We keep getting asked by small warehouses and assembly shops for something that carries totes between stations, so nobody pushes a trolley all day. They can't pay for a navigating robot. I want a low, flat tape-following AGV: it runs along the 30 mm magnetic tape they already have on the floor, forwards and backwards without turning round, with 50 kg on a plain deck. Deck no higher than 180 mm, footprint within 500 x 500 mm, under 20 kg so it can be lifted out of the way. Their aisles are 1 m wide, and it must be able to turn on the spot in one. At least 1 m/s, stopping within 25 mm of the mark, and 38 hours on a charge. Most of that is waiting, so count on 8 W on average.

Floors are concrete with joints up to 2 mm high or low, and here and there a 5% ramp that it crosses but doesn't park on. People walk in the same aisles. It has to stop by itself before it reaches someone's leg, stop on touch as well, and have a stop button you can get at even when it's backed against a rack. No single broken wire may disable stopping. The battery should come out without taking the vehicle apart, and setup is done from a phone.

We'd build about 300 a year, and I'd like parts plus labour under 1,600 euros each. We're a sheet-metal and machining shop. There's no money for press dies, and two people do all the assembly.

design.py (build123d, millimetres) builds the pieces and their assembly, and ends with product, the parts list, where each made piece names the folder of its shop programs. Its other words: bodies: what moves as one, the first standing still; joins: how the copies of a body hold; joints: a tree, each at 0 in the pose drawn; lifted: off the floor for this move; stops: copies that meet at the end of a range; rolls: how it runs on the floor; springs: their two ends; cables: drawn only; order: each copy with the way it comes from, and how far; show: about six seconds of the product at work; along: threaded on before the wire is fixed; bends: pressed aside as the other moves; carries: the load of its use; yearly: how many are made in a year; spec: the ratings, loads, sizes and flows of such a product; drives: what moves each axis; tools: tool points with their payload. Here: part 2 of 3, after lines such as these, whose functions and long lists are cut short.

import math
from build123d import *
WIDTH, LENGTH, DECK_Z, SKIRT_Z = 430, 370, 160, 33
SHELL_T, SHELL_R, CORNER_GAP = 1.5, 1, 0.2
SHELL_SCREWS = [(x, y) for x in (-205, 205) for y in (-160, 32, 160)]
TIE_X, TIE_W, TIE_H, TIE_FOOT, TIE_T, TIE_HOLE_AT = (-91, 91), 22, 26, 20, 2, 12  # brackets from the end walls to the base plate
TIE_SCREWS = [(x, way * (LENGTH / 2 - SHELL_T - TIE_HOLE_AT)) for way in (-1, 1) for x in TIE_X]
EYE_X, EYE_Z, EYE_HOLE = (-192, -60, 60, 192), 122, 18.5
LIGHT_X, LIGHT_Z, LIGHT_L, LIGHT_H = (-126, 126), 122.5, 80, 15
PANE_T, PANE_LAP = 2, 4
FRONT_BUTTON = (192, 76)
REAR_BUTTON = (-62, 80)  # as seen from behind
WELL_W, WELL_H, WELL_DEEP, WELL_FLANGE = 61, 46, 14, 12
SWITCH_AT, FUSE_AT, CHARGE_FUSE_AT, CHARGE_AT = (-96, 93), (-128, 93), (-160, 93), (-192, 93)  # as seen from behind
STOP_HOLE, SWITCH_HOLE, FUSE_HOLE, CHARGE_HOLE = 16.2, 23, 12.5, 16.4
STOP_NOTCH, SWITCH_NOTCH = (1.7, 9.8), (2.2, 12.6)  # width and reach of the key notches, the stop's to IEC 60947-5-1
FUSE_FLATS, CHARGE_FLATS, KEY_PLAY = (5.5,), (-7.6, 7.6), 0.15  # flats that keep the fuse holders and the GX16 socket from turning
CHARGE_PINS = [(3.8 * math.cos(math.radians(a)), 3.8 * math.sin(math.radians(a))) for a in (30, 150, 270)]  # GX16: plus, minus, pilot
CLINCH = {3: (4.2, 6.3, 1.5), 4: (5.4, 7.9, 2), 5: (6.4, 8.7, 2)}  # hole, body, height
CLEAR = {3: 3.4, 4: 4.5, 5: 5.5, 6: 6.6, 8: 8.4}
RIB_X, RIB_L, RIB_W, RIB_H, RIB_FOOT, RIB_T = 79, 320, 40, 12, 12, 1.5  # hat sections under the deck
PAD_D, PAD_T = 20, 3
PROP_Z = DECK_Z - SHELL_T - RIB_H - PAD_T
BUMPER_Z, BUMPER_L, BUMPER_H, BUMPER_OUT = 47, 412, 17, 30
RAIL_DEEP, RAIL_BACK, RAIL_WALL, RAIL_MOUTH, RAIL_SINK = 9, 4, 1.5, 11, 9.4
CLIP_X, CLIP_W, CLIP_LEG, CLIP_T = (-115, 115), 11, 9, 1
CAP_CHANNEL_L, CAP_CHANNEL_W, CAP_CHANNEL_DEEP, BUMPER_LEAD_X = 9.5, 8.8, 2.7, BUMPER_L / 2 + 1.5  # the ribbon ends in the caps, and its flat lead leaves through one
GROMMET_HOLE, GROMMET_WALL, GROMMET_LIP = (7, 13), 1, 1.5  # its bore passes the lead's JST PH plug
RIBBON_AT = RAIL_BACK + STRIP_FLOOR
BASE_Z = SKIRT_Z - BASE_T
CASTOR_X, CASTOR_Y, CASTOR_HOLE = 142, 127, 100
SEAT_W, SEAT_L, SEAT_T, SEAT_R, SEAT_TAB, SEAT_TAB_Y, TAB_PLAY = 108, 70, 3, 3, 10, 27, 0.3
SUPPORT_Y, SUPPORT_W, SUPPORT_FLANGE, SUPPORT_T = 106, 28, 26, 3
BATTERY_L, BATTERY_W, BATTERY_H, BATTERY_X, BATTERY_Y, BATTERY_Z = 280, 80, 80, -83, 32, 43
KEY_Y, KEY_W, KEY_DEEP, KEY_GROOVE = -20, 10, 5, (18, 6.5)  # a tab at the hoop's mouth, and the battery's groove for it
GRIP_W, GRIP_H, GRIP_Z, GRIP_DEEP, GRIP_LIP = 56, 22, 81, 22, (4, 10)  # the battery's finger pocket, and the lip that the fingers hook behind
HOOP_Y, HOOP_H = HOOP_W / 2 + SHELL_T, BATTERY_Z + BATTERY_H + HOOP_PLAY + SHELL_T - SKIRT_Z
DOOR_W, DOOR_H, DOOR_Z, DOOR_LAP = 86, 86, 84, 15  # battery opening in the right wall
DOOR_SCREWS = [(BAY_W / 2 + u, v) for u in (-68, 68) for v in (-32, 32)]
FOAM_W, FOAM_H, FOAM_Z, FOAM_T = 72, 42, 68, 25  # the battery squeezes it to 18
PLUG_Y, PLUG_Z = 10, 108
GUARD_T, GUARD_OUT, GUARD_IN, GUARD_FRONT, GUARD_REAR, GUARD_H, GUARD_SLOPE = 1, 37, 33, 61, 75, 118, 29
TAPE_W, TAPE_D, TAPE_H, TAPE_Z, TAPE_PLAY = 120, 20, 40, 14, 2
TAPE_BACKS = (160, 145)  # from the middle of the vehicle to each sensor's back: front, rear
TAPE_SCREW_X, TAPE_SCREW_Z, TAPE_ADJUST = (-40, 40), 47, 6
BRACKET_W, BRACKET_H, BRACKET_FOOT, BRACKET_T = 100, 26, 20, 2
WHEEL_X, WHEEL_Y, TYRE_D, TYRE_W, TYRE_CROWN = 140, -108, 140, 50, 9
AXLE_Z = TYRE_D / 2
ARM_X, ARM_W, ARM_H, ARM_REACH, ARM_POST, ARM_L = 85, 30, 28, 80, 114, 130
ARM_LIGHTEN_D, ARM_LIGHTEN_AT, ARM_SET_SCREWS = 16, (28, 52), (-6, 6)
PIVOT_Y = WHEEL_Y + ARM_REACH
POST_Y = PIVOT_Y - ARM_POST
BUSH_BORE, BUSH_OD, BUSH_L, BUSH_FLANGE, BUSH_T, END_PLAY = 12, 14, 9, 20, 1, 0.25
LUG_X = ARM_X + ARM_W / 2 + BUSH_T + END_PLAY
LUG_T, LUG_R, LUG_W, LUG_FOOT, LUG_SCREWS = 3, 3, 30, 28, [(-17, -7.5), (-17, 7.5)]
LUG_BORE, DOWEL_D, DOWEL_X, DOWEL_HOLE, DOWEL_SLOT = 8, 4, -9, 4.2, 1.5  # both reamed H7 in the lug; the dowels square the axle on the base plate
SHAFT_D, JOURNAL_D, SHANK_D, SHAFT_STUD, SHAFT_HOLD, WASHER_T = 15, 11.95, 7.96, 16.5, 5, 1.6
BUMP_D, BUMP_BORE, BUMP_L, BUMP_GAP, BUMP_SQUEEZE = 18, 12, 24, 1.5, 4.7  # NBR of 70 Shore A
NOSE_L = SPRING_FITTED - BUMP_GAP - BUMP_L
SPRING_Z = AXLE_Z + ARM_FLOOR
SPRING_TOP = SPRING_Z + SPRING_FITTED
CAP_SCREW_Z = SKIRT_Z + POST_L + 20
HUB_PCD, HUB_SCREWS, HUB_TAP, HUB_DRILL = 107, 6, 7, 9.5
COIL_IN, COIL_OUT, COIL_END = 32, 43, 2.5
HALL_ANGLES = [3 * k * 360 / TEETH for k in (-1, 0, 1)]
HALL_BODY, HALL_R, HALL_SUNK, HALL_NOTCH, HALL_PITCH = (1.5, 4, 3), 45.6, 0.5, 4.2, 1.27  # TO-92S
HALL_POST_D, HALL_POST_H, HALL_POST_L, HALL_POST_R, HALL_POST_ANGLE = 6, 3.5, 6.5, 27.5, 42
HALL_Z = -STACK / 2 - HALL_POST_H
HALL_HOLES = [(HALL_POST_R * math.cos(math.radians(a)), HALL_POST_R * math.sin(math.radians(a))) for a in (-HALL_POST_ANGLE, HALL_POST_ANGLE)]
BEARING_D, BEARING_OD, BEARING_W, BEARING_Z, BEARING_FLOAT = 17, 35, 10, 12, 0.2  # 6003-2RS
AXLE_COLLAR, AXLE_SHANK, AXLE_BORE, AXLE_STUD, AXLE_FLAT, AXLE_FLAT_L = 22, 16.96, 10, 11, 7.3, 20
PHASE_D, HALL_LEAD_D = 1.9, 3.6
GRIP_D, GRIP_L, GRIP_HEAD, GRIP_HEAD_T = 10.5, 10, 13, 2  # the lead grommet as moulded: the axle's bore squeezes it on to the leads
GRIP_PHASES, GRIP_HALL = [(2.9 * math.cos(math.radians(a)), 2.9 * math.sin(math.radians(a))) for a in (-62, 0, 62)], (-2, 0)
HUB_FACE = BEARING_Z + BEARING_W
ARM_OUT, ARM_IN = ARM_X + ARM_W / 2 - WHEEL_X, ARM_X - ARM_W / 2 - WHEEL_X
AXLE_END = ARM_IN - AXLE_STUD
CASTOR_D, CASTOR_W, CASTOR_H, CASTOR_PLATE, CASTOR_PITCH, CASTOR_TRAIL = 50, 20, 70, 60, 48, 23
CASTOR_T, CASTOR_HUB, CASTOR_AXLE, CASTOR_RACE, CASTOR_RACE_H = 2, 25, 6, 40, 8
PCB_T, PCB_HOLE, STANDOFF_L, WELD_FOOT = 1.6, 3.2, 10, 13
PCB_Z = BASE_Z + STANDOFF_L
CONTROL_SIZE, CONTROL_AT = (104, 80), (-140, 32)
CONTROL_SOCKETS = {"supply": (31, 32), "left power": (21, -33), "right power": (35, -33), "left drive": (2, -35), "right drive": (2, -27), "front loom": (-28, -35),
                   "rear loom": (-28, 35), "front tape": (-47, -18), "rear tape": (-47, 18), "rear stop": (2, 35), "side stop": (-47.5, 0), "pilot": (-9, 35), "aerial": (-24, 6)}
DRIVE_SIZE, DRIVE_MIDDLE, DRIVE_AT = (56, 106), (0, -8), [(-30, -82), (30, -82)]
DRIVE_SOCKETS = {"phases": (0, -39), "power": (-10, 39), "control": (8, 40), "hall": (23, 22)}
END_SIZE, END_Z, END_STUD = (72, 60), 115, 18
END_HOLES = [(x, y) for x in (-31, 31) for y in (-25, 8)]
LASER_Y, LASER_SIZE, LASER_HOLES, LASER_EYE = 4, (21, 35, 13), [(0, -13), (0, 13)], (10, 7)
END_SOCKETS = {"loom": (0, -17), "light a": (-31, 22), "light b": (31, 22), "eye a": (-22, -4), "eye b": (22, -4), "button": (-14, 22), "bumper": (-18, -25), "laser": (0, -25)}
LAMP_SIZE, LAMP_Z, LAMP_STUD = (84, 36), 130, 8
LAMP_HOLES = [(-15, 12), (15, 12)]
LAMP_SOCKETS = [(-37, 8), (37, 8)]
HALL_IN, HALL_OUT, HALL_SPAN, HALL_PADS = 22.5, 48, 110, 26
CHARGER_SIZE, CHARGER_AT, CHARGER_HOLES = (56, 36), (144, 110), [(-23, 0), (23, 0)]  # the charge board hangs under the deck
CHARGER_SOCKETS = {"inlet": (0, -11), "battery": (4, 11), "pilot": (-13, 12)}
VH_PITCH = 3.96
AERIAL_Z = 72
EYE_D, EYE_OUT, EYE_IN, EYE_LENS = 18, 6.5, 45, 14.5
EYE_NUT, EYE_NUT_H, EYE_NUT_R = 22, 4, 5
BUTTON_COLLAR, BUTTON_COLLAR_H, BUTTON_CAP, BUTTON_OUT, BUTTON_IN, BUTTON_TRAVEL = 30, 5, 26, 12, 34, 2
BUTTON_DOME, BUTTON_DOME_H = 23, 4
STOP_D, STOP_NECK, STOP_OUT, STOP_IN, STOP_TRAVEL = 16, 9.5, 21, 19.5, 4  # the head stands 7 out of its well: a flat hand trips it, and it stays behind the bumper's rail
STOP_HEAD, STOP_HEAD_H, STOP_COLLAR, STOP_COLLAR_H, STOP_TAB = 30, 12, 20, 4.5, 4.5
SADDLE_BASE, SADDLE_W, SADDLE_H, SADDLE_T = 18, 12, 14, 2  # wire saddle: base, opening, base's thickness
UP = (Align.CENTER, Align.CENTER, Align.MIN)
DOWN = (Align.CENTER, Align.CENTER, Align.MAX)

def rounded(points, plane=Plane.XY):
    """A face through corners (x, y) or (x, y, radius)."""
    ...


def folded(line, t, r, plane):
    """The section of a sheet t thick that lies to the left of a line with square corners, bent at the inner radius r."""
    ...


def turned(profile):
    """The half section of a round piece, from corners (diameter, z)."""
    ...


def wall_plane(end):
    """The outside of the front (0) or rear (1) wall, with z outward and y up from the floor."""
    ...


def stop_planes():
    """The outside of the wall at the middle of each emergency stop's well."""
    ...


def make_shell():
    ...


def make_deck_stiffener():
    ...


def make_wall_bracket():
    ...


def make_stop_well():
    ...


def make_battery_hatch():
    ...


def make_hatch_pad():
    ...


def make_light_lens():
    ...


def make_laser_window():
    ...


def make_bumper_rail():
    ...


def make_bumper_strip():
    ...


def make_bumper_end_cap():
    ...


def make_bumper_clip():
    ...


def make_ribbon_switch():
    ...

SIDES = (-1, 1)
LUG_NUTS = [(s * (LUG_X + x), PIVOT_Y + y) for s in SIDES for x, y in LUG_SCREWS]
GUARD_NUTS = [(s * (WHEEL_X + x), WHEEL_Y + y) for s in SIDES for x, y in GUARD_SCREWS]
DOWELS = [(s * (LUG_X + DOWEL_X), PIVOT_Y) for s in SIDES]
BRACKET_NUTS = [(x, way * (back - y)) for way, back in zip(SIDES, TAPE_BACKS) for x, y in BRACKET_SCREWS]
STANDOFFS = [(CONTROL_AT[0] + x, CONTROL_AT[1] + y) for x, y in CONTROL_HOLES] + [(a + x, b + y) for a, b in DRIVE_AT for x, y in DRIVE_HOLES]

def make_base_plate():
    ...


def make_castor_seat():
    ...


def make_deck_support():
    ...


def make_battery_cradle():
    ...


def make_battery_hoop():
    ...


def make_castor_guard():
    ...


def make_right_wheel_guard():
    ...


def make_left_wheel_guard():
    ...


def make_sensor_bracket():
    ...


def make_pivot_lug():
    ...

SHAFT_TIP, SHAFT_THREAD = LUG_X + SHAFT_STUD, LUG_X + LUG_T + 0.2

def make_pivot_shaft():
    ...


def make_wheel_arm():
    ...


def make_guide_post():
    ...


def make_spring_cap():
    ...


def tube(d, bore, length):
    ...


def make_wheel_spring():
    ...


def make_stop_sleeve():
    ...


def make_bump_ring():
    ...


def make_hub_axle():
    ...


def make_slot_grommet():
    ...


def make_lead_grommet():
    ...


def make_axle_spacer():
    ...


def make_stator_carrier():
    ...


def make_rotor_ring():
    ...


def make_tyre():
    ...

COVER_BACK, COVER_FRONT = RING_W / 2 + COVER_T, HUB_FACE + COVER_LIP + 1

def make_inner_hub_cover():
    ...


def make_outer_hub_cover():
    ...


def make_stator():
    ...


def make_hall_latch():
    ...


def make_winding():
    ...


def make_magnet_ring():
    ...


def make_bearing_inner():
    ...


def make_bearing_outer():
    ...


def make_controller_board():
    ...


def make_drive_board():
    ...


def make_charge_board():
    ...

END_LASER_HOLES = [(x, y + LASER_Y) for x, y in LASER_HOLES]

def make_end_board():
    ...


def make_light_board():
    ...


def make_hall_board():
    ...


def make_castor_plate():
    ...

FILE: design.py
def make_castor_fork():
    top, axle = -CASTOR_T - CASTOR_RACE_H, CASTOR_D / 2 - CASTOR_H
    with BuildPart() as fork:
        y = CASTOR_HUB / 2 + CASTOR_T
        extrude(folded([(y, -CASTOR_H), (y, top), (-y, top), (-y, -CASTOR_H)], CASTOR_T, 3, Plane.YZ), amount=CASTOR_D, both=True)
        with BuildSketch(Plane.XZ):
            with Locations((-CASTOR_TRAIL, axle)):
                Circle(1.3 * CASTOR_AXLE)
            with Locations((0, top - CASTOR_RACE_H / 2)):
                Rectangle(CASTOR_RACE, CASTOR_RACE_H)
            make_hull()
        extrude(amount=CASTOR_D, both=True, mode=Mode.INTERSECT)
        with Locations((0, 0, top)):  # lower ball race
            Cone(CASTOR_RACE / 2, 0.46 * CASTOR_RACE, CASTOR_RACE_H / 2, align=UP)
            Cylinder(4.1, 3 * CASTOR_RACE_H, mode=Mode.SUBTRACT)
        with Locations(Location((-CASTOR_TRAIL, 0, axle), (90, 0, 0))):
            Cylinder(CASTOR_AXLE / 2, 2 * y + 1.6 * CASTOR_AXLE)
        for side in SIDES:  # bolt head and nut
            with BuildSketch(Plane((-CASTOR_TRAIL, side * y, axle), (1, 0, 0), (0, side, 0))):
                RegularPolygon(0.8 * CASTOR_AXLE, 6, major_radius=False)
            extrude(amount=0.65 * CASTOR_AXLE)
    return fork.part


def make_castor_wheel():
    with BuildPart() as wheel:
        Cylinder(CASTOR_D / 2, CASTOR_W)
        fillet(wheel.edges().filter_by(GeomType.CIRCLE), 3.2)
        with Locations((0, 0, -CASTOR_W / 2), (0, 0, CASTOR_W / 2)):
            Cylinder(0.33 * CASTOR_D, 0.6 * CASTOR_W, mode=Mode.SUBTRACT)
        Cylinder(7.4, CASTOR_HUB - 0.4)
        Hole(CASTOR_AXLE / 2 + 0.1)
    return wheel.part


def make_battery():
    with BuildPart() as battery:
        Box(BATTERY_L, BATTERY_W, BATTERY_H, align=(Align.MIN, Align.CENTER, Align.MIN))
        fillet(battery.edges(), 4)
        with Locations((BATTERY_L, PLUG_Y, PLUG_Z - BATTERY_Z)):  # keyed socket
            Box(16, 24.2, 12.2, mode=Mode.SUBTRACT)
        with Locations((0, KEY_Y, BATTERY_H)):
            Box(BATTERY_L, *KEY_GROOVE, align=(Align.MIN, Align.CENTER, Align.MAX), mode=Mode.SUBTRACT)
        lip, hook = GRIP_LIP
        pocket = [(0, 0), (0, GRIP_H), (-GRIP_DEEP, GRIP_H, 4), (-GRIP_DEEP, -hook, 6), (-lip, -hook, 3), (-lip, 0, 1.5)]
        extrude(rounded(pocket, Plane.XZ.shift_origin((BATTERY_L, 0, GRIP_Z - GRIP_H / 2 - BATTERY_Z))), amount=GRIP_W / 2, both=True, mode=Mode.SUBTRACT)
    return battery.part


def make_battery_plug():
    with BuildPart() as plug:
        Box(8, 24, 12, align=(Align.MAX, Align.CENTER, Align.CENTER))
        with BuildSketch(Plane.YZ):
            RectangleRounded(30, 20, 3)
        extrude(amount=12)
    return plug.part


def make_tape_sensor():
    with BuildPart() as sensor:
        Box(TAPE_W, TAPE_D, TAPE_H, align=(Align.CENTER, Align.MAX, Align.MIN))
        fillet(sensor.edges().filter_by(Axis.Z), 1)
        with Locations((0, -TAPE_D / 2, TAPE_H)):
            Cylinder(4.5, 5, align=UP)  # cable sleeve
        with BuildSketch(Plane.XZ):
            with Locations(*[(x, TAPE_SCREW_Z - TAPE_Z) for x in TAPE_SCREW_X]):
                Circle(4 / 2)  # M4
        extrude(amount=9, mode=Mode.SUBTRACT)
    return sensor.part


def make_photo_switch():
    with BuildPart() as barrel:
        revolve(turned([(0, EYE_OUT - 2), (EYE_LENS, EYE_OUT - 2), (EYE_LENS, EYE_OUT), (EYE_D - 1, EYE_OUT), (EYE_D, EYE_OUT - 0.5), (EYE_D, 10 - EYE_IN),
                        (EYE_D - 2, 10 - EYE_IN), (EYE_D - 2, 4 - EYE_IN), (7, 4 - EYE_IN), (6, -EYE_IN), (0, -EYE_IN)]), Axis.Z)
    return barrel.part


def make_photo_lens():
    with BuildPart() as lens:
        with Locations((0, 0, EYE_OUT - 2)):
            Cylinder(EYE_LENS / 2, 1.7, align=UP)
        with Locations((3.3, 0, EYE_OUT - 0.3), (-3.3, 0, EYE_OUT - 0.3)):  # sender and receiver
            Cone(3, 2, 0.5, align=UP)
    return lens.part


def make_sensor_nut():
    with BuildPart() as nut:
        with BuildSketch() as outline:
            RegularPolygon(EYE_NUT / 2, 6, major_radius=False)
            fillet(outline.vertices(), EYE_NUT_R)
        extrude(amount=EYE_NUT_H)
        Hole(EYE_D / 2)
    return nut.part


def make_laser_sensor():
    with BuildPart() as laser:
        with BuildSketch():
            RectangleRounded(*LASER_SIZE[:2], 4)
        extrude(amount=LASER_SIZE[2])
        with BuildSketch(Plane.XY.offset(LASER_SIZE[2])):
            RectangleRounded(*LASER_EYE, 2)
        extrude(amount=-1, mode=Mode.SUBTRACT)
        with Locations(*LASER_HOLES):
            Cylinder(3 / 2, 6, align=UP, mode=Mode.SUBTRACT)  # M3
    return laser.part


def make_aerial():
    with BuildPart() as aerial:
        with BuildSketch():
            RectangleRounded(12, 26, 1)
        extrude(amount=1)
    return aerial.part


def make_button_body():
    with BuildPart() as body:
        revolve(turned([(0, 1), (BUTTON_CAP + 0.3, 1), (BUTTON_CAP + 0.3, BUTTON_COLLAR_H), (BUTTON_COLLAR - 1.6, BUTTON_COLLAR_H), (BUTTON_COLLAR, BUTTON_COLLAR_H - 0.8),
                        (BUTTON_COLLAR, 0), (22, 0), (22, -14), (20, -14), (20, 6 - BUTTON_IN), (0, 6 - BUTTON_IN)]), Axis.Z)
        with Locations((0, 0, 6 - BUTTON_IN)):
            with GridLocations(7, 3, 2, 2):
                Box(2.8, 0.5, 6, align=DOWN)
    return body.part


def make_button_cap():
    rim = BUTTON_OUT - BUTTON_DOME_H
    with BuildPart() as cap:
        with Locations((0, 0, rim)):
            Cylinder(BUTTON_CAP / 2, rim - 1 - BUTTON_TRAVEL, align=DOWN)
        fillet(cap.edges().group_by(Axis.Z)[-1], 0.8)
        with BuildSketch(Plane.XZ):  # the dome stands inside a narrow rim
            with BuildLine():
                TangentArc((0, BUTTON_OUT), (BUTTON_DOME / 2, rim), tangent=(1, 0))
                Polyline((BUTTON_DOME / 2, rim), (0, rim), (0, BUTTON_OUT))
            make_face()
        revolve(axis=Axis.Z)
    return cap.part


def notched_nut(d, across, height, z=0):
    with BuildPart() as nut:
        with BuildSketch(Plane.XY.offset(z)):
            Circle(across / 2)
            with PolarLocations(across / 2, 12):
                Circle(1, mode=Mode.SUBTRACT)
            Circle(d / 2, mode=Mode.SUBTRACT)
        extrude(amount=height)
    return nut.part


def make_ring_nut():
    return notched_nut(22, 28, 6)


def make_stop_nut():
    return notched_nut(STOP_D, STOP_COLLAR, 4, -SHELL_T - 4)


def make_stop_body():
    with BuildPart() as body:
        Cylinder(STOP_COLLAR / 2, STOP_COLLAR_H, align=UP)
        fillet(body.edges().group_by(Axis.Z)[-1], 1.2)
        Cylinder(STOP_D / 2, STOP_NECK, align=DOWN)
        Cylinder(STOP_D / 2 - 0.7, STOP_IN - STOP_TAB, align=DOWN)  # its contacts pass through the nut
        Box(STOP_NOTCH[0] - 2 * KEY_PLAY, STOP_NOTCH[1] - KEY_PLAY, SHELL_T - KEY_PLAY, align=(Align.CENTER, Align.MIN, Align.MAX))  # key
        Cylinder(6.7, STOP_COLLAR_H, align=UP, mode=Mode.SUBTRACT)
        with Locations((0, 0, STOP_TAB - STOP_IN)):
            with GridLocations(6, 8, 2, 2):
                Box(2.8, 0.5, STOP_TAB, align=DOWN)  # solder tabs
    return body.part


def make_stop_head():
    with BuildPart() as head:
        with Locations((0, 0, STOP_OUT)):
            Cylinder(STOP_HEAD / 2, STOP_HEAD_H, align=DOWN)
        fillet(head.edges().group_by(Axis.Z)[-1], 5)
        fillet(head.edges().group_by(Axis.Z)[0], 1.5)
        with Locations((0, 0, STOP_TRAVEL + 0.2)):
            Cylinder(6.55, STOP_HEAD_H, align=UP)
    return head.part


def make_switch_body():
    r = SWITCH_HOLE / 2 - 0.15
    with BuildPart() as body:
        Cylinder(13, 2.2, align=UP)
        fillet(body.edges().group_by(Axis.Z)[-1], 1.1)
        Cylinder(r, 17, align=DOWN)
        Box(SWITCH_NOTCH[0] - 2 * KEY_PLAY, SWITCH_NOTCH[1] - KEY_PLAY, 6, align=(Align.CENTER, Align.MIN, Align.MAX))  # key
        for s in SIDES:  # sprung wings that catch behind the wall
            extrude(rounded([(s * (r - 1), -SHELL_T), (s * (r + 0.15), -SHELL_T), (s * (r + 0.7), -2.9), (s * (r - 0.2), -16), (s * (r - 1), -16)], Plane.XZ), amount=2.5, both=True)
        Sphere(9.8, mode=Mode.SUBTRACT)
        with Locations((0, -3.5, -17), (0, 3.5, -17)):
            Box(6.3, 0.8, 8, align=DOWN)
    return body.part


def make_switch_rocker():
    with BuildPart() as rocker:
        with Locations(Rotation(10, 0, 0)):
            Sphere(9.6)
            with Locations((0, 0, -4.8)):
                Box(20, 20, 10, align=DOWN, mode=Mode.SUBTRACT)
            for side, align in ((1, Align.MIN), (-1, Align.MAX)):
                with Locations(Location((0, 0, 2), (side * 10, 0, 0))):
                    Box(30, 30, 20, align=(Align.CENTER, align, Align.MIN), mode=Mode.SUBTRACT)
    return rocker.part


def beyond(flat):
    """The middle of a cube of 20 that cuts a flat on a panel part's thread."""
    return flat + math.copysign(1, flat) * (10 - KEY_PLAY)


def make_fuse_holder():
    with BuildPart() as holder:
        revolve(turned([(0, 12), (12, 12), (13, 11), (13, 3), (17, 3), (17, 0), (12, 0), (12, -11), (10, -11), (10, -32), (0, -32)]), Axis.Z)
        with Locations(*[(beyond(x), 0, 0) for x in FUSE_FLATS]):
            Box(20, 20, 20, align=DOWN, mode=Mode.SUBTRACT)
        with Locations((0, 0, 12)):
            Box(8, 1.2, 3, mode=Mode.SUBTRACT)
        with Locations((0, -3, -32), (0, 3, -32)):
            Box(4.8, 0.5, 7, align=DOWN)
    return holder.part


def make_charge_socket():
    with BuildPart() as socket:  # GX16, with its flange behind the wall
        revolve(turned([(0, 1), (13.2, 1), (13.2, 11.5), (16, 11.5), (16, 0), (19, 0), (19, -2.5), (16, -2.5), (16, -7.5), (0, -7.5)]), Axis.Z)
        with Locations(*[(beyond(x), 0, 0) for x in CHARGE_FLATS]):
            Box(20, 20, 20, align=UP, mode=Mode.SUBTRACT)
        with Locations(*[(x, y, -12) for x, y in CHARGE_PINS]):
            Cylinder(1, 21.5, align=UP)
    return socket.part


def make_grommet():
    w, h = GROMMET_HOLE
    with BuildPart() as grommet:
        for z, grown, t in ((0, GROMMET_LIP, CLIP_T - 0.2), (-SHELL_T, 0, SHELL_T), (-SHELL_T - GROMMET_WALL, GROMMET_LIP, GROMMET_WALL)):  # outer lip, neck, inner lip
            with BuildSketch(Plane.XY.offset(z)):
                RectangleRounded(w + 2 * grown, h + 2 * grown, 2 + grown)
                RectangleRounded(w - 2 * GROMMET_WALL, h - 2 * GROMMET_WALL, 1, mode=Mode.SUBTRACT)
            extrude(amount=t)
    return grommet.part


def make_wire_saddle():
    with BuildPart() as saddle:
        Box(SADDLE_BASE, SADDLE_BASE, SADDLE_T, align=UP)
        with BuildSketch(Plane.YZ):
            with Locations((0, SADDLE_T + SADDLE_H / 2)):
                RectangleRounded(SADDLE_W + 3, SADDLE_H + 3, 2)
                RectangleRounded(SADDLE_W, SADDLE_H, 0.5, mode=Mode.SUBTRACT)
        extrude(amount=2.5, both=True)
    return saddle.part


def make_bush():
    with BuildPart() as bush:
        revolve(turned([(BUSH_BORE, BUSH_T - BUSH_L), (BUSH_OD - 0.9, BUSH_T - BUSH_L), (BUSH_OD, BUSH_T - BUSH_L + 0.8), (BUSH_OD, 0), (BUSH_FLANGE, 0),
                        (BUSH_FLANGE, BUSH_T), (BUSH_BORE + 0.6, BUSH_T), (BUSH_BORE, BUSH_T - 0.3)]), Axis.Z)
    return bush.part


def make_deck_pad():
    with BuildPart() as pad:
        Cone(8.4, PAD_D / 2, PAD_T, align=DOWN)
    return pad.part


# Fasteners

BUTTON_HEADS = {3: (5.7, 1.65, 2), 4: (7.6, 2.2, 2.5), 5: (9.5, 2.75, 3), 6: (10.5, 3.3, 4)}  # ISO 7380: head, height, key


def screw(profile, key, top, depth):
    with BuildPart() as piece:
        revolve(turned(profile), Axis.Z)
        with BuildSketch(Plane.XY.offset(top)):
            RegularPolygon(key / 2, 6, major_radius=False)
        extrude(amount=-depth, mode=Mode.SUBTRACT)
    return piece.part


def shank(d, length):
    return [(d, 0.12 * d - length), (0.78 * d, -length), (0, -length)]


def button_screw(d, length):
    head, k, key = BUTTON_HEADS[d]
    return screw([(0, k), (0.55 * head, k), (0.85 * head, 0.6 * k), (head, 0.2 * k), (head, 0), (d, 0), *shank(d, length)], key, k, 0.6 * k)


def hex_nut(d, flats, height, collar=0):
    with BuildPart() as nut:
        with BuildSketch():
            RegularPolygon(flats / 2, 6, major_radius=False)
        extrude(amount=height)
        revolve(turned([(0, 0), (flats, 0), (1.2 * flats, 0.06 * flats), (1.2 * flats, height - 0.06 * flats), (flats, height), (0, height)]), Axis.Z, mode=Mode.INTERSECT)
        if collar:
            Cylinder(0.47 * flats, height + collar, align=UP)
        Hole(d / 2)
    return nut.part


def dowel(d, length):
    with BuildPart() as pin:
        Cylinder(d / 2, length, align=UP)
        chamfer(pin.edges().filter_by(GeomType.CIRCLE), d / 10)
    return pin.part


def clinch_nut(d):
    hole, body, height = CLINCH[d]
    with BuildPart() as nut:
        Cylinder(body / 2, height, align=UP)
        Cylinder(hole / 2, 0.9, align=DOWN)
        Hole(d / 2)
    return nut.part


def weld_bush(length):
    with BuildPart() as bush:
        Cylinder(3, length, align=UP)
        Cylinder(WELD_FOOT / 2, 1, align=UP)
        with Locations((0, 0, length)):
            Cylinder(3 / 2, 6.5, align=DOWN, mode=Mode.SUBTRACT)  # M3
    return bush.part


# Places

FLIP = Rot(180, 0, 0)
ENDS = (0, 1)


def on_wall(end, x, z, depth=0):
    """On the front (0) or rear (1) wall, z outward, depth in from its outside."""
    return wall_plane(end).location * Pos(x, z, -depth)


def behind_wall(end, x, z, depth=0):
    """On the inside of an end wall, z inward."""
    return on_wall(end, x, z, SHELL_T + depth) * Rot(0, 180, 0)


def on_stop(n):
    """On the floor of the rear (0) or the side (1) stop's well, z outward."""
    return stop_planes()[n].location * Pos(0, 0, -WELL_DEEP)


def on_door(u, v, out=0):
    return Plane((WIDTH / 2 + out, BATTERY_Y + u, DOOR_Z + v), x_dir=(0, 1, 0), z_dir=(1, 0, 0)).location


def on_bumper(end, x=0):
    return on_wall(end, x, BUMPER_Z, -CLIP_T) * Plane((0, 0, 0), x_dir=(0, 0, 1), z_dir=(1, 0, 0)).location


def on_hub(side, z=0):
    return Plane((side * (WHEEL_X + z), WHEEL_Y, AXLE_Z), x_dir=(0, 0, 1), z_dir=(side, 0, 0)).location


def on_pivot(x, way):
    return Plane((x, PIVOT_Y, AXLE_Z), x_dir=(0, 0, 1), z_dir=(way, 0, 0)).location


def on_castor(side):
    return Location((side * CASTOR_X, CASTOR_Y, CASTOR_H), (0, 0, -90))


def on_tape(end):
    return Rot(0, 0, 180 * end) * Pos(0, -TAPE_BACKS[end], 0)


def on_lamp(end, x):
    return on_wall(end, x, LAMP_Z, SHELL_T + LAMP_STUD + PCB_T)


def on_end_board(end):
    return behind_wall(end, 0, END_Z, END_STUD)


def on_charge_board():
    return Pos(*CHARGER_AT, DECK_Z - SHELL_T - LAMP_STUD) * FLIP


def turn(side):
    return Rot(0, 0, 90 - 90 * side)


EYES = [(end, x) for end in ENDS for x in EYE_X]
LIGHTS = [(end, x) for end in ENDS for x in LIGHT_X]
BUTTONS = [(0, *FRONT_BUTTON), (1, *REAR_BUTTON)]
CASTOR_SCREWS = [(s * CASTOR_X + x * CASTOR_PITCH / 2, CASTOR_Y + y * CASTOR_PITCH / 2) for s in SIDES for x in SIDES for y in SIDES]
SUPPORT_X = CASTOR_X - SEAT_W / 2
PLUG_AT = (BATTERY_X + BATTERY_L, BATTERY_Y + PLUG_Y, PLUG_Z)
# Wire saddles: on the battery hoop (front or rear leg, height) for the chassis' leads,
# and under the deck (place, way of the lead) and on the side walls (side, y, height) for the shell's
DRIVE_RUN, FRONT_RUN, REAR_RUN, HOOP_SADDLE_X, SUPPLY_Y, STOP_Y, WALL_RUN, BUTTON_RISE = 95, 114, 82, -68, 80, -22, 21, 47
HOOP_SADDLES = [(-1, DRIVE_RUN), (-1, FRONT_RUN), (1, REAR_RUN)]
DECK_SADDLES = [((0, -50), (0, 1, 0)), ((0, 102), (0, 1, 0)), *[((x, y), (1, 0, 0)) for y in (SUPPLY_Y, STOP_Y) for x in (25, 125)],
                *[((s * LIGHT_X[1], s * (WALL_RUN - LENGTH / 2)), (1, 0, 0)) for s in SIDES]]
WALL_SADDLES = [(1, BUTTON_RISE - LENGTH / 2, 137), *[(s, s * (16 - LENGTH / 2), 100) for s in SIDES]]
SADDLES = [*[Plane((HOOP_SADDLE_X, BATTERY_Y + way * HOOP_Y, z), x_dir=(1, 0, 0), z_dir=(0, way, 0)) for way, z in HOOP_SADDLES],
           *[Plane((*at, DECK_Z - SHELL_T), x_dir=way, z_dir=(0, 0, -1)) for at, way in DECK_SADDLES],
           *[Plane((s * (WIDTH / 2 - SHELL_T), y, z), x_dir=(0, 0, 1), z_dir=(-s, 0, 0)) for s, y, z in WALL_SADDLES]]

if __name__ == "__main__":
    shell, stiffener, hatch, hatch_pad = make_shell(), make_deck_stiffener(), make_battery_hatch(), make_hatch_pad()
    light_lens, window, wall_bracket = make_light_lens(), make_laser_window(), make_wall_bracket()
    rail, strip, end_cap, clip, ribbon = make_bumper_rail(), make_bumper_strip(), make_bumper_end_cap(), make_bumper_clip(), make_ribbon_switch()
    base, seat, support, cradle, hoop = make_base_plate(), make_castor_seat(), make_deck_support(), make_battery_cradle(), make_battery_hoop()
    bracket, tape_sensor, castor_guard, left_guard, right_guard = make_sensor_bracket(), make_tape_sensor(), make_castor_guard(), make_left_wheel_guard(), make_right_wheel_guard()
    lug, shaft, arm, bush = make_pivot_lug(), make_pivot_shaft(), make_wheel_arm(), make_bush()
    post, spring_cap, spring, sleeve, bump_ring, deck_pad = make_guide_post(), make_spring_cap(), make_wheel_spring(), make_stop_sleeve(), make_bump_ring(), make_deck_pad()
    axle, spacer, carrier, ring, tyre = make_hub_axle(), make_axle_spacer(), make_stator_carrier(), make_rotor_ring(), make_tyre()
    inner_cover, outer_cover, stator, winding, magnets = make_inner_hub_cover(), make_outer_hub_cover(), make_stator(), make_winding(), make_magnet_ring()
    bearing_inner, bearing_outer, lead_grommet, slot_grommet = make_bearing_inner(), make_bearing_outer(), make_lead_grommet(), make_slot_grommet()
    controller, drive_board, end_board, light_board, hall_board = make_controller_board(), make_drive_board(), make_end_board(), make_light_board(), make_hall_board()
    charge_board, hall_latch = make_charge_board(), make_hall_latch()
    castor_plate, castor_fork, castor_wheel = make_castor_plate(), make_castor_fork(), make_castor_wheel()
    battery, battery_plug, laser, aerial, grommet, saddle = make_battery(), make_battery_plug(), make_laser_sensor(), make_aerial(), make_grommet(), make_wire_saddle()
    photo_switch, photo_lens, button_body, button_cap, ring_nut = make_photo_switch(), make_photo_lens(), make_button_body(), make_button_cap(), make_ring_nut()
    stop_well, stop_body, stop_head, stop_nut = make_stop_well(), make_stop_body(), make_stop_head(), make_stop_nut()
    switch_body, switch_rocker, fuse_holder, charge_socket = make_switch_body(), make_switch_rocker(), make_fuse_holder(), make_charge_socket()
    m3x6, m3x8, m4x8, m5x10, m6x12 = button_screw(3, 6), button_screw(3, 8), button_screw(4, 8), button_screw(5, 10), button_screw(6, 12)
    m4_sunk = screw([(0, 0), (8.96, 0), (4, -2.48), *shank(4, 10)], 2.5, 0, 1.5)
    m6_cap = screw([(0, 6), (9, 6), (10, 5.4), (10, 0), (6, 0), *shank(6, 30)], 5, 6, 3.3)
    m5_set = screw([(0, 0), (5, 0), *shank(5, 6)], 2.5, 0, 2.3)
    m8_nut, axle_nut, eye_nut, fuse_nut, socket_nut = hex_nut(8, 13, 6.8, 2.4), hex_nut(16, 24, 8), make_sensor_nut(), hex_nut(12, 15, 2.5), hex_nut(16, 19, 2.5)
    m4_clinch, m5_clinch, standoff = clinch_nut(4), clinch_nut(5), tube(CLINCH[3][0], 3, STANDOFF_L)
    short_bush, long_bush, m8_washer, lug_dowel = weld_bush(LAMP_STUD), weld_bush(END_STUD), tube(16, CLEAR[8], WASHER_T), dowel(DOWEL_D, 8)
    assembly = Compound(children=[
        Location((0, 0, BASE_Z)) * base,  # Base plate-1
        *[Location((s * CASTOR_X, CASTOR_Y, SKIRT_Z)) * seat for s in SIDES],  # Castor seat
        *[Location((s * SUPPORT_X, SUPPORT_Y, SKIRT_Z)) * turn(s) * support for s in SIDES],  # Deck support
        Location((BATTERY_X, BATTERY_Y, SKIRT_Z)) * cradle,  # Battery cradle-1
        Location((BATTERY_X, BATTERY_Y, SKIRT_Z)) * hoop,  # Battery hoop-1
        Location((-CASTOR_X, CASTOR_Y, SKIRT_Z)) * castor_guard,  # Castor guard-1
        *[Location((x, y, BASE_Z)) * standoff for x, y in STANDOFFS],  # Board standoff
        *[Location((x, y, BASE_Z)) * FLIP * m4_clinch for x, y in BRACKET_NUTS],  # Clinch nut M4
        *[Location((x, y, CASTOR_H + SEAT_T)) * m5_clinch for x, y in CASTOR_SCREWS],  # Clinch nut M5
        *[on_castor(s) * castor_plate for s in SIDES],  # Castor plate
        *[on_castor(s) * castor_fork for s in SIDES],  # Castor fork
        *[on_castor(s) * Location((-CASTOR_TRAIL, 0, CASTOR_D / 2 - CASTOR_H), (90, 0, 0)) * castor_wheel for s in SIDES],  # Castor wheel
        *[Location((x, y, CASTOR_H - CASTOR_T)) * FLIP * m5x10 for x, y in CASTOR_SCREWS],  # Castor screw, thread lock
        *[Location((s * LUG_X, PIVOT_Y, SKIRT_Z)) * turn(s) * lug for s in SIDES],  # Pivot lug
        *[Location((x, y, SKIRT_Z + LUG_T)) * m5_clinch for x, y in LUG_NUTS],  # Clinch nut M5
        *[Location((x, y, BASE_Z)) * FLIP * m5x10 for x, y in LUG_NUTS],  # Lug screw, thread lock
        *[Location((x, y, BASE_Z)) * lug_dowel for x, y in DOWELS],  # Lug dowel
        on_pivot(0, 1) * shaft,  # Pivot shaft-1
        *[on_pivot(s * (LUG_X + LUG_T), s) * m8_washer for s in SIDES],  # Pivot washer
        *[on_pivot(s * (LUG_X + LUG_T + WASHER_T), s) * m8_nut for s in SIDES],  # Pivot lock nut
        *[Location((s * ARM_X, PIVOT_Y, AXLE_Z)) * arm for s in SIDES],  # Wheel arm
        *[on_pivot(s * ARM_X + way * ARM_W / 2, way) * bush for s in SIDES for way in SIDES],  # Arm bush

        *[Location((s * ARM_X + x, WHEEL_Y, AXLE_Z + AXLE_FLAT + 6)) * m5_set for s in SIDES for x in ARM_SET_SCREWS],  # Axle set screw, thread lock
        *[Location((s * ARM_X, POST_Y, SKIRT_Z)) * post for s in SIDES],  # Guide post
        *[Location((s * ARM_X, POST_Y, BASE_Z)) * FLIP * m6x12 for s in SIDES],  # Post screw, thread lock
        *[Location((s * ARM_X, POST_Y, SKIRT_Z)) * sleeve for s in SIDES],  # Stop sleeve
        *[Location((s * ARM_X, POST_Y, SPRING_TOP - NOSE_L - BUMP_L)) * bump_ring for s in SIDES],  # Bump ring
        *[Location((s * ARM_X, POST_Y, SPRING_Z)) * spring for s in SIDES],  # Wheel spring
        *[Location((s * ARM_X, POST_Y, SPRING_TOP)) * spring_cap for s in SIDES],  # Spring cap
        *[Location((s * ARM_X, POST_Y, CAP_SCREW_Z)) * m6_cap for s in SIDES],  # Cap screw, thread lock
        *[Location((s * x, y, PROP_Z)) * FLIP * deck_pad for x, y in ((ARM_X, POST_Y), (SUPPORT_X - SUPPORT_FLANGE + PAD_D / 2, SUPPORT_Y)) for s in SIDES],  # Deck pad
        *[on_hub(s) * axle for s in SIDES],  # Hub axle
        *[on_hub(s, AXLE_END) * lead_grommet for s in SIDES],  # Lead grommet
        *[on_hub(s) * slot_grommet for s in SIDES],  # Slot grommet
        *[on_hub(s, ARM_OUT) * spacer for s in SIDES],  # Axle spacer
        *[on_hub(s, ARM_IN) * FLIP * axle_nut for s in SIDES],  # Axle nut, thread lock
        *[on_hub(s) * carrier for s in SIDES],  # Stator carrier
        *[on_hub(s) * stator for s in SIDES],  # Hub motor stator
        *[on_hub(s) * winding for s in SIDES],  # Hub motor winding
        *[on_hub(s, HALL_Z - PCB_T) * hall_board for s in SIDES],  # Hall encoder board
        *[on_hub(s, HALL_Z) * Rot(0, 0, a) * Pos(HALL_R, 0, 0) * hall_latch for s in SIDES for a in HALL_ANGLES],  # Hall latch
        *[on_hub(s, HALL_Z - PCB_T) * Pos(x, y, 0) * FLIP * m3x6 for s in SIDES for x, y in HALL_HOLES],  # Hall board screw, thread lock
        *[on_hub(s, z) * bearing_inner for s in SIDES for z in (-HUB_FACE, BEARING_Z)],  # Hub bearing inner ring
        *[on_hub(s, z) * bearing_outer for s in SIDES for z in (-HUB_FACE, BEARING_Z)],  # Hub bearing outer ring
        *[on_hub(s) * ring for s in SIDES],  # Rotor ring
        *[on_hub(s) * magnets for s in SIDES],  # Hub motor magnet ring
        *[on_hub(s) * tyre for s in SIDES],  # Tyre
        *[on_hub(s) * FLIP * inner_cover for s in SIDES],  # Inner hub cover
        *[on_hub(s) * outer_cover for s in SIDES],  # Outer hub cover
        *[on_hub(s) * way * Pos(0, 0, COVER_BACK) * at * m3x8 for s in SIDES for way in (FLIP, Pos()) for at in PolarLocations(HUB_PCD / 2, HUB_SCREWS)],  # Hub screw, thread lock
        *[on_tape(e) * Pos(0, 0, SKIRT_Z) * bracket for e in ENDS],  # Sensor bracket
        *[on_tape(e) * Pos(0, 0, TAPE_Z) * tape_sensor for e in ENDS],  # Magnetic tape sensor
        *[on_tape(e) * Location((x, BRACKET_T, TAPE_SCREW_Z), (-90, 0, 0)) * m4x8 for e in ENDS for x in TAPE_SCREW_X],  # Sensor screw
        *[Location((x, y, SKIRT_Z + BRACKET_T)) * m4x8 for x, y in BRACKET_NUTS],  # Bracket screw, thread lock
        Location((*CONTROL_AT, PCB_Z)) * controller,  # Controller board-1
        *[Location((x, y, PCB_Z)) * drive_board for x, y in DRIVE_AT],  # Drive board
        *[Location((x, y, PCB_Z + PCB_T)) * m3x6 for x, y in STANDOFFS],  # Board screw
        Location((BATTERY_X, BATTERY_Y, BATTERY_Z)) * battery,  # Battery-1
        Location(PLUG_AT) * battery_plug,  # Battery plug-1
        Location((0, 0, 0)) * shell,  # Shell-1
        *[Location((s * RIB_X, 0, DECK_Z - SHELL_T)) * stiffener for s in SIDES],  # Deck stiffener
        *[Location((x, y, SKIRT_Z + SHELL_T)) * m4_clinch for x, y in SHELL_SCREWS],  # Clinch nut M4
        *[behind_wall(e, x, BUMPER_Z) * m4_clinch for e in ENDS for x in CLIP_X],  # Clinch nut M4
        *[on_door(u, v, -SHELL_T) * FLIP * m4_clinch for u, v in DOOR_SCREWS],  # Clinch nut M4
        *[Location((x, s * (LENGTH / 2 - SHELL_T), SKIRT_Z)) * turn(-s) * wall_bracket for s in SIDES for x in TIE_X],  # Wall bracket
        *[Location((x, y, SKIRT_Z + TIE_T)) * m4_clinch for x, y in TIE_SCREWS],  # Clinch nut M4
        *[Location((x, y, BASE_Z)) * FLIP * m4x8 for x, y in SHELL_SCREWS + TIE_SCREWS],  # Shell screw, thread lock
        Location((-WHEEL_X, WHEEL_Y, SKIRT_Z)) * left_guard,  # Left wheel guard-1
        Location((WHEEL_X, WHEEL_Y, SKIRT_Z)) * right_guard,  # Right wheel guard-1
        *[Location((x, y, BASE_Z)) * FLIP * m4_clinch for x, y in GUARD_NUTS],  # Clinch nut M4
        *[Location((x, y, SKIRT_Z + GUARD_T)) * m4x8 for x, y in GUARD_NUTS],  # Guard screw, thread lock
        on_door(0, 0) * hatch,  # Battery hatch-1
        on_door(0, FOAM_Z - DOOR_Z, -FOAM_T) * hatch_pad,  # Hatch pad-1
        *[on_door(u, v, SHELL_T) * m4x8 for u, v in DOOR_SCREWS],  # Hatch screw, thread lock
        *[on_wall(e, x, LIGHT_Z, SHELL_T + PANE_T) * light_lens for e, x in LIGHTS],  # Light lens
        *[behind_wall(e, x + u, LAMP_Z + v) * short_bush for e, x in LIGHTS for u, v in LAMP_HOLES],  # Short weld bush
        *[on_lamp(e, x) * light_board for e, x in LIGHTS],  # Light board
        *[on_lamp(e, x) * Pos(u, v, 0) * FLIP * m3x6 for e, x in LIGHTS for u, v in LAMP_HOLES],  # Board screw
        *[on_wall(e, 0, 0, SHELL_T + PANE_T) * window for e in ENDS],  # Laser window
        behind_wall(0, 0, AERIAL_Z, PANE_T) * aerial,  # Bluetooth antenna-1
        *[behind_wall(e, u, END_Z + v) * long_bush for e in ENDS for u, v in END_HOLES],  # Long weld bush
        *[on_end_board(e) * end_board for e in ENDS],  # End board
        *[on_end_board(e) * Pos(0, LASER_Y, 0) * FLIP * laser for e in ENDS],  # Laser range sensor
        *[on_end_board(e) * Pos(u, v, PCB_T) * m3x6 for e in ENDS for u, v in END_HOLES + END_LASER_HOLES],  # Board screw
        *[on_charge_board() * Pos(u, v, -LAMP_STUD) * short_bush for u, v in CHARGER_HOLES],  # Short weld bush
        on_charge_board() * charge_board,  # Charge board-1
        *[on_charge_board() * Pos(u, v, PCB_T) * m3x6 for u, v in CHARGER_HOLES],  # Board screw
        *[on_wall(e, x, EYE_Z) * photo_switch for e, x in EYES],  # Photoelectric sensor
        *[on_wall(e, x, EYE_Z) * photo_lens for e, x in EYES],  # Photoelectric sensor lens
        *[on_wall(e, x, EYE_Z) * eye_nut for e, x in EYES],  # Sensor nut
        *[behind_wall(e, x, EYE_Z) * eye_nut for e, x in EYES],  # Sensor nut
        *[on_wall(*at) * button_body for at in BUTTONS],  # Start button body
        *[on_wall(*at) * button_cap for at in BUTTONS],  # Start button cap
        *[behind_wall(*at) * ring_nut for at in BUTTONS],  # Button ring nut
        *[on_stop(n) * stop_well for n in (0, 1)],  # Stop well
        *[on_stop(n) * stop_body for n in (0, 1)],  # Emergency stop body
        *[on_stop(n) * stop_head for n in (0, 1)],  # Emergency stop head
        *[on_stop(n) * stop_nut for n in (0, 1)],  # Emergency stop nut
        on_wall(1, *SWITCH_AT) * switch_body,  # Main switch body-1
        on_wall(1, *SWITCH_AT) * switch_rocker,  # Main switch rocker-1
        on_wall(1, *FUSE_AT) * fuse_holder,  # Fuse holder-1
        on_wall(1, *CHARGE_FUSE_AT) * fuse_holder,  # Charge fuse holder-1
        *[behind_wall(1, *at) * fuse_nut for at in (FUSE_AT, CHARGE_FUSE_AT)],  # Fuse holder nut
        on_wall(1, *CHARGE_AT, SHELL_T) * charge_socket,  # Charge socket-1
        on_wall(1, *CHARGE_AT) * socket_nut,  # Charge socket nut-1
        *[on_wall(e, BUMPER_LEAD_X, BUMPER_Z) * grommet for e in ENDS],  # Grommet
        *[at.location * saddle for at in SADDLES],  # Wire saddle
        *[on_bumper(e, x) * clip for e in ENDS for x in CLIP_X],  # Bumper clip
        *[on_bumper(e) * rail for e in ENDS],  # Bumper rail
        *[on_wall(e, x, BUMPER_Z, 0.22 - CLIP_T - RAIL_BACK) * m4_sunk for e in ENDS for x in CLIP_X],  # Bumper screw
        *[on_bumper(e) * strip for e in ENDS],  # Bumper strip
        *[on_bumper(e) * Pos(RIBBON_AT, 0, 0) * ribbon for e in ENDS],  # Bumper ribbon switch
        *[on_bumper(e, s * BUMPER_L / 2) * Rot(90 - 90 * s, 0, 0) * end_cap for e in ENDS for s in SIDES],  # Bumper end cap
    ])


def copies(name, *numbers):
    """Copies by number: copies("Nut", 1, 4) is Nut-1 to Nut-4."""
    return [f"{name}-{n}" for n in range(numbers[0], numbers[-1] + 1)]


def xyz(place):
    return [round(v, 2) for v in place.position]


def thread(male, d, pitch, start, end):
    return {"male": male, "d": d, "pitch": pitch, "from": list(start), "to": list(end)}


def along_z(male, d, pitch, start, end):
    return thread(male, d, pitch, (0, 0, start), (0, 0, end))


def made(folder, material, finish, **more):
    return {"folder": folder, "material": material, "finish": finish, **more}


def bought(name, material, finish, grams, *threads, **more):
    return {"bought": name, "material": material, "finish": finish, "grams": grams, **({"threads": list(threads)} if threads else {}), **more}


def put(names, way=None, travel=30):
    return {"put": [names] if isinstance(names, str) else names, **({"from": list(way), "travel": travel} if way else {})}


def reach_in(names, way, travel, across=0):
    """A step inside the upturned shell: in through its open underside, then along way."""
    return {"put": [names] if isinstance(names, str) else names, "path": [[v * travel for v in way], *[[across, 0, 0]] * bool(across), [0, 0, -DECK_Z]]}


ABOVE, BELOW = (0, 0, 1), (0, 0, -1)


def hub_steps(n):
    """Builds hub motor n (1 left, 2 right) and clamps it in its arm."""
    out, inward = (SIDES[n - 1], 0, 0), (-SIDES[n - 1], 0, 0)
    bearing = lambda k: [f"Hub bearing outer ring-{k}", f"Hub bearing inner ring-{k}"]
    # The motor's leads get their plug housings once they are through the axle, the arm and the nut
    return [{"group": f"rotor {n}", "steps": [put(f"Rotor ring-{n}"), {"put": [f"Tyre-{n}"], "in_place": "poured"}, put(f"Hub motor magnet ring-{n}", out, 40)]},
            {"group": f"inner cover {n}", "steps": [put(f"Inner hub cover-{n}"), put(bearing(2 * n - 1), out, 15)]},
            {"group": f"outer cover {n}", "steps": [put(f"Outer hub cover-{n}"), put(bearing(2 * n), inward, 15)]},
            {"group": f"Hall board {n}", "steps": [put(f"Hall encoder board-{n}"), put(copies("Hall latch", 3 * n - 2, 3 * n), out, 10)]},
            {"group": f"hub motor {n}", "steps": [
                put(f"Hub axle-{n}"), put(f"Slot grommet-{n}", ABOVE, 10), put(f"Stator carrier-{n}", out),
                put([f"Hub motor stator-{n}", f"Hub motor winding-{n}"], inward, 100), put(f"@Hall board {n}", inward), put(copies("Hall board screw, thread lock", 2 * n - 1, 2 * n), inward, 10),
                put(f"@inner cover {n}", inward, 80), put(f"@rotor {n}", out, 60), put(copies("Hub screw, thread lock", 12 * n - 11, 12 * n - 6), inward, 15),
                put(f"@outer cover {n}", out), put(copies("Hub screw, thread lock", 12 * n - 5, 12 * n), out, 15), put(f"Axle spacer-{n}", inward, 65), put(f"Lead grommet-{n}", inward, 10)]},
            {"group": f"wheel unit {n}", "steps": [
                put(f"Wheel arm-{n}"), put(f"Arm bush-{2 * n - 1}", (-1, 0, 0), 12), put(f"Arm bush-{2 * n}", (1, 0, 0), 12), put(f"@hub motor {n}", out, 50),
                put(f"Axle nut, thread lock-{n}", inward, 15), put(copies("Axle set screw, thread lock", 2 * n - 1, 2 * n), ABOVE, 12)]}]


def wall_steps(n):
    """Fits out the front (1) or rear (2) wall."""
    out, inward, along = (0, SIDES[n - 1], 0), (0, -SIDES[n - 1], 0), (-SIDES[n - 1], 0, 0)
    two, four = (2 * n - 1, 2 * n), (4 * n - 3, 4 * n)
    # The ribbon's lead trails as the strip slides into the rail; its plug is pushed through the grommet beside the rail's end, and the end cap covers it
    return [put(copies("Light lens", *two) + [f"Laser window-{n}"], inward, 25), *[put("Bluetooth antenna-1", inward, 10)] * (n == 1),
            put(copies("Photoelectric sensor", *four) + copies("Photoelectric sensor lens", *four), out, 50),
            *[reach_in(c, inward, 46, 12 * math.copysign(1, x) * SIDES[n - 1]) for c, x in zip(copies("Sensor nut", 4 * n + 5, 4 * n + 8), EYE_X)], put(copies("Sensor nut", *four), out, 10),
            {"put": copies("Light board", *two), "path": [[0, 12 * inward[1], 0], [0, 0, -40], [0, 25 * inward[1], 0], [0, 0, -DECK_Z]]},
            put(copies("Board screw", 4 * n + 9, 4 * n + 12), inward, 15),
            put(f"@end board {n}", inward, 25), put(copies("Board screw", 6 * n + 15, 6 * n + 18), inward, 10),
            put([f"Start button body-{n}", f"Start button cap-{n}"], out, 40), reach_in(f"Button ring nut-{n}", inward, 36, -12), put(f"Grommet-{n}", out, 8),
            put(copies("Bumper clip", *two), out, 10), put(f"Bumper rail-{n}", out, 15), put(copies("Bumper screw", *two), out, 25),
            put(f"@safety edge {n}", along, BUMPER_L + 10), put(f"Bumper end cap-{2 * n}", along, 10), put(f"Bumper end cap-{2 * n - 1}", [-v for v in along], 10)]


def lead(d, finish, corners, body="frame", riding=0):
    """A cable along straight runs, bent at 3.2 diameters; it rides on body as far as that many corners."""
    points = [c.position if isinstance(c, Location) else Vector(c) for c in corners]
    ways = [(b - a).normalized() for a, b in zip(points, points[1:])]
    stations = [(0, points[0], ways[0])]
    for k, (corner, before, after) in enumerate(zip(points[1:], ways, ways[1:]), 1):
        reach = 3.2 * d * math.tan(math.radians(before.get_angle(after)) / 2)
        stations += [(k, corner - before * reach, before), (k, corner + after * reach, after)]
    stations.append((len(ways), points[-1], ways[-1]))
    return {"d": d, "finish": finish, "through": [[body if k < riding else "frame", [round(v, 2) for v in at], [round(v, 3) for v in way]] for k, at, way in stations]}


SOCKET_TOP = PCB_Z + PCB_T + 8


def at_control(socket, z=SOCKET_TOP, y=None):
    return (CONTROL_AT[0] + CONTROL_SOCKETS[socket][0], CONTROL_AT[1] + CONTROL_SOCKETS[socket][1] if y is None else y, z)


def at_drive(n, socket, z=SOCKET_TOP, y=None):
    return (DRIVE_AT[n][0] + DRIVE_SOCKETS[socket][0], DRIVE_AT[n][1] + DRIVE_SOCKETS[socket][1] if y is None else y, z)


def at_end_board(end, socket, off=0):
    return on_end_board(end) * Pos(*END_SOCKETS[socket], PCB_T + 8 + off)


def at_charge_board(socket, pin=0, off=0):
    x, y = CHARGER_SOCKETS[socket]
    return on_charge_board() * Pos(x + pin * VH_PITCH, y, PCB_T + 8 + off)


def motor_leads(n):
    """Three phase wires of 0.75 mm2 and a six-core Hall lead: through the slot's grommet, along the axle's bore, gripped at its mouth, and in an arch to the drive board."""
    s, arm, leads = SIDES[n], ("left arm", "right arm")[n], []
    hub = lambda x, y, z, angle=0: on_hub(s, z) * Rot(0, 0, angle) * Pos(x, y, 0)
    for k, (grip, (x, y, z, angle)) in enumerate(zip(GRIP_PHASES, ((1.1, -1.7, -6.8, -22), (1.4, 0, -7.6, 17), (1.1, 1.7, -6.8, 28))), -1):
        plug = [Vector(at) + Vector(k * VH_PITCH, 0, 0) for at in (at_drive(n, "phases", 84 + 3 * k * s), at_drive(n, "phases"))]
        inside = [hub(COIL_IN - 1, 0, -9.4, angle), hub(24, 0, -9.4, angle), hub(14.5, y, z), hub(x, y, z), hub(*grip, AXLE_END + 2 * GRIP_L)]
        leads.append(lead(PHASE_D, "orange rubber", [*inside, hub(*grip, AXLE_END - 9), *plug], arm, 6))
    hall = [hub(HALL_PADS, 0, HALL_Z + 1.8), hub(14, 0, -3.8), hub(*GRIP_HALL, -3.8), hub(*GRIP_HALL, AXLE_END - 13), (s * 40, WHEEL_Y + 23, 84), at_drive(n, "hall", 84), at_drive(n, "hall")]
    return leads + [lead(HALL_LEAD_D, "grey rubber", hall, arm, 4)]


def wall_leads(end):
    wall, leads = lambda x, z, depth: on_wall(end, x, z, depth), []
    lamp_z, lamp_depth, board_depth = LAMP_Z + LAMP_SOCKETS[0][1], SHELL_T + LAMP_STUD - 2.5, SHELL_T + END_STUD + PCB_T + 2.5
    for s, letter in ((1, "a"), (-1, "b")):
        inner, outer, light, socket_z = EYE_X[2], EYE_X[3], LIGHT_X[1], END_Z + END_SOCKETS["light a"][1]
        leads += [lead(3.5, "black rubber", [wall(s * inner, EYE_Z, EYE_IN), wall(s * inner, EYE_Z, EYE_IN + 13), at_end_board(end, f"eye {letter}", 29), at_end_board(end, f"eye {letter}")]),
                  lead(3.5, "black rubber", [wall(s * outer, EYE_Z, EYE_IN), wall(s * outer, EYE_Z, EYE_IN + 13), wall(s * (outer + 10), 148, EYE_IN + 13),
                                             wall(s * (outer + 10), lamp_z, lamp_depth), wall(s * (light + LAMP_SIZE[0] / 2 - 1), lamp_z, lamp_depth)]),
                  lead(3.5, "grey rubber", [wall(s * (light - LAMP_SIZE[0] / 2 + 1), lamp_z, lamp_depth), wall(s * 72, lamp_z, lamp_depth), wall(s * 48, socket_z, board_depth), wall(s * (END_SIZE[0] / 2 - 1), socket_z, board_depth)])]
    x, z = BUTTONS[end][1:]
    button = ([wall(x, z, BUTTON_IN), wall(x, z, BUTTON_RISE), wall(208, 100, BUTTON_RISE), wall(208, 153, BUTTON_RISE), wall(208, 153, 19), wall(44, 153, 19), wall(44, 150, 50)],
              [wall(x, z, BUTTON_IN), wall(x, z, 50), wall(-30, 134, 68)])[end]
    bumper = [wall(BUMPER_LEAD_X, BUMPER_Z, -CLIP_T - RIBBON_AT), wall(BUMPER_LEAD_X, BUMPER_Z, 17), wall(BUMPER_LEAD_X, 148, 17), wall(42, 148, 17), wall(42, 148, 36), wall(42, 98, 40)]
    laser = [wall(0, END_Z + LASER_Y - LASER_SIZE[1] / 2, 14), wall(0, 80, 14), wall(0, 80, 36)]
    return leads + [lead(3, "black rubber", [*button, at_end_board(end, "button", 21 + 18 * end), at_end_board(end, "button")]),
                    lead(1.2, "yellow rubber", [*bumper, at_end_board(end, "bumper", 17), at_end_board(end, "bumper")]),  # flat, four cores
                    lead(1.2, "grey rubber", [*laser, at_end_board(end, "laser", 7), at_end_board(end, "laser")])]


def rear(at, dz, depth, dx=0):
    return on_wall(1, at[0] + dx, at[1] + dz, depth)


def to_control(socket, y, z, dx=0, drop=28):
    """From a run along the battery down into one of the controller's sockets."""
    return [Vector(at) + Vector(dx, 0, 0) for at in (at_control(socket, z, y), at_control(socket, z - drop), at_control(socket))]


def loom(end, socket, y):
    """From an end board up to the deck, along its middle through a saddle, and over the battery to the controller."""
    rise = SIDES[end] * 133
    return lead(6, "grey rubber", [at_end_board(end, "loom"), (0, rise, END_Z + END_SOCKETS["loom"][1]), (0, rise, 152), (0, y, 152), (-50, y, LOOM_RUN), *to_control(socket, y, LOOM_RUN)])


def from_plug(dz, y):
    return (PLUG_AT[0] + 6, y, PLUG_Z + dz)


GREY, BLACK = "#59616b paint", "#1d1d1f paint"
STEEL, ALUMINIUM = "steel DC01", "aluminium 6061-T6"
CASTOR = "ball-race swivel castor, black, plate 60 x 60, polyurethane wheel 50 x 20, 70 kg"
MOTOR = "frameless brushless outer-rotor hub motor, stator 93 x 16 with 27 slots and Hall notches, magnet ring 100 x 94 with 30 poles, 24 V, 3 N m"
EYE = "diffuse photoelectric sensor M18, range set to 0.65 m, NPN normally closed, 10 to 30 V"
BUTTON = "push button 22 mm, momentary, green, lit 24 V, 1 NO"
STOP = "emergency stop button 16 mm, short one-piece body, 30 mm head, twist release, 2 NC"
SWITCH = "snap-in main switch, round rocker 23 mm, 20 A 28 V DC"
PLUG_END = PLUG_AT[1] + 15
FRONT_NEAR, FRONT_FAR, REAR_NEAR = [BATTERY_Y + way * (HOOP_Y + off) for way, off in ((-1, 5.5), (-1, 12), (1, 5.5))]  # rows of leads in a saddle
DECK_RUN, LOOM_RUN = 144.4, 142  # just under the deck's stiffeners
TAPE_TOP, SIDE_TABS = TAPE_Z + TAPE_H + 5, (on_stop(1) * Pos(3, 0, 2 - STOP_IN)).position
RATED_TORQUE, PEAK_TORQUE, TOP_SPEED, PAYLOAD = 3, 7, 1120, 50
HANDS = (("left", -1, 1), ("right", 1, 2))
STOPS = ((1, (0, 1, 0)), (2, (1, 0, 0)))  # each emergency stop, and the way that it faces

product = {
    "name": "Low-profile warehouse AGV, magnetic tape guided, 50 kg",
    "yearly": 300,
    "pieces": {
        "Shell": made("shell", STEEL, GREY),
        "Deck stiffener": made("deck_stiffener", STEEL, GREY),
        "Wall bracket": made("wall_bracket", STEEL, GREY),
        "Stop well": made("stop_well", STEEL, GREY),
        "Battery hatch": made("battery_hatch", STEEL, GREY),
        "Hatch pad": made("hatch_pad", "foam", "black foam"),
        "Light lens": made("light_lens", "acrylic", "#d8d8dc plastic"),
        "Laser window": made("laser_window", "acrylic", "#222222 plastic"),  # a black grade that passes infrared
        "Bumper rail": made("bumper_rail", "aluminium 6063-T6", "#34383c paint"),
        "Bumper strip": made("bumper_strip", "rubber EPDM", "#d9820f rubber"),
        "Bumper end cap": made("bumper_end_cap", "rubber EPDM", "#34383c rubber"),
        "Bumper clip": made("bumper_clip", "stainless steel 304", "stainless steel"),
        "Base plate": made("base_plate", "mild steel S235", GREY),
        "Castor seat": made("castor_seat", "mild steel S235", GREY),
        "Deck support": made("deck_support", "mild steel S235", GREY),
        "Battery cradle": made("battery_cradle", STEEL, GREY),
        "Battery hoop": made("battery_hoop", STEEL, GREY),
        "Castor guard": made("castor_guard", STEEL, GREY),
        "Left wheel guard": made("left_wheel_guard", "aluminium 5052-H32", "aluminium"),
        "Right wheel guard": made("right_wheel_guard", "aluminium 5052-H32", "aluminium"),
        "Sensor bracket": made("sensor_bracket", "aluminium 5052-H32", "aluminium"),
        "Pivot lug": made("pivot_lug", "mild steel S235", "zinc steel"),
        "Pivot shaft": made("pivot_shaft", "alloy steel 42CrMo4", "blackened steel", threads=[along_z(True, 8, 1.25, s * SHAFT_TIP, s * SHAFT_THREAD) for s in SIDES]),
        "Wheel arm": made("wheel_arm", ALUMINIUM, "aluminium"),
        "Guide post": made("guide_post", "free-cutting steel 11SMnPb30", "zinc steel"),
        "Spring cap": made("spring_cap", ALUMINIUM, "aluminium"),
        "Wheel spring": made("wheel_spring", "spring steel", "blackened steel"),
        "Stop sleeve": made("stop_sleeve", "rubber NBR", "black rubber"),
        "Bump ring": made("bump_ring", "rubber NBR", "black rubber"),
        "Hub axle": made("hub_axle", "steel C45", "blackened steel", threads=[along_z(True, 16, 1.5, AXLE_END, ARM_IN + 0.5)]),
        "Lead grommet": made("lead_grommet", "rubber EPDM", "black rubber"),
        "Slot grommet": made("slot_grommet", "rubber EPDM", "black rubber"),
        "Axle spacer": made("axle_spacer", "free-cutting steel 11SMnPb30", "zinc steel"),
        "Stator carrier": made("stator_carrier", ALUMINIUM, "aluminium"),
        "Rotor ring": made("rotor_ring", "mild steel S235", "blackened steel"),
        "Tyre": made("tyre", "rubber NR", "black rubber"),
        "Inner hub cover": made("inner_hub_cover", ALUMINIUM, BLACK),
        "Outer hub cover": made("outer_hub_cover", ALUMINIUM, BLACK),
        "Controller board": made("controller_board", "FR4", "green plastic"),
        "Drive board": made("drive_board", "FR4", "green plastic"),
        "End board": made("end_board", "FR4", "green plastic"),
        "Light board": made("light_board", "FR4", "white plastic"),
        "Hall encoder board": made("hall_board", "FR4", "green plastic"),
        "Charge board": made("charge_board", "FR4", "green plastic"),
        "Hub motor stator": bought(MOTOR, "electrical steel", "steel", 320, *[thread(False, 3, 0.5, (x, y, HALL_Z), (x, y, HALL_Z + HALL_POST_L)) for x, y in HALL_HOLES]),
        "Hub motor winding": bought(MOTOR, "copper", "copper", 180),
        "Hub motor magnet ring": bought(MOTOR, "neodymium magnet", "nickel", 105),
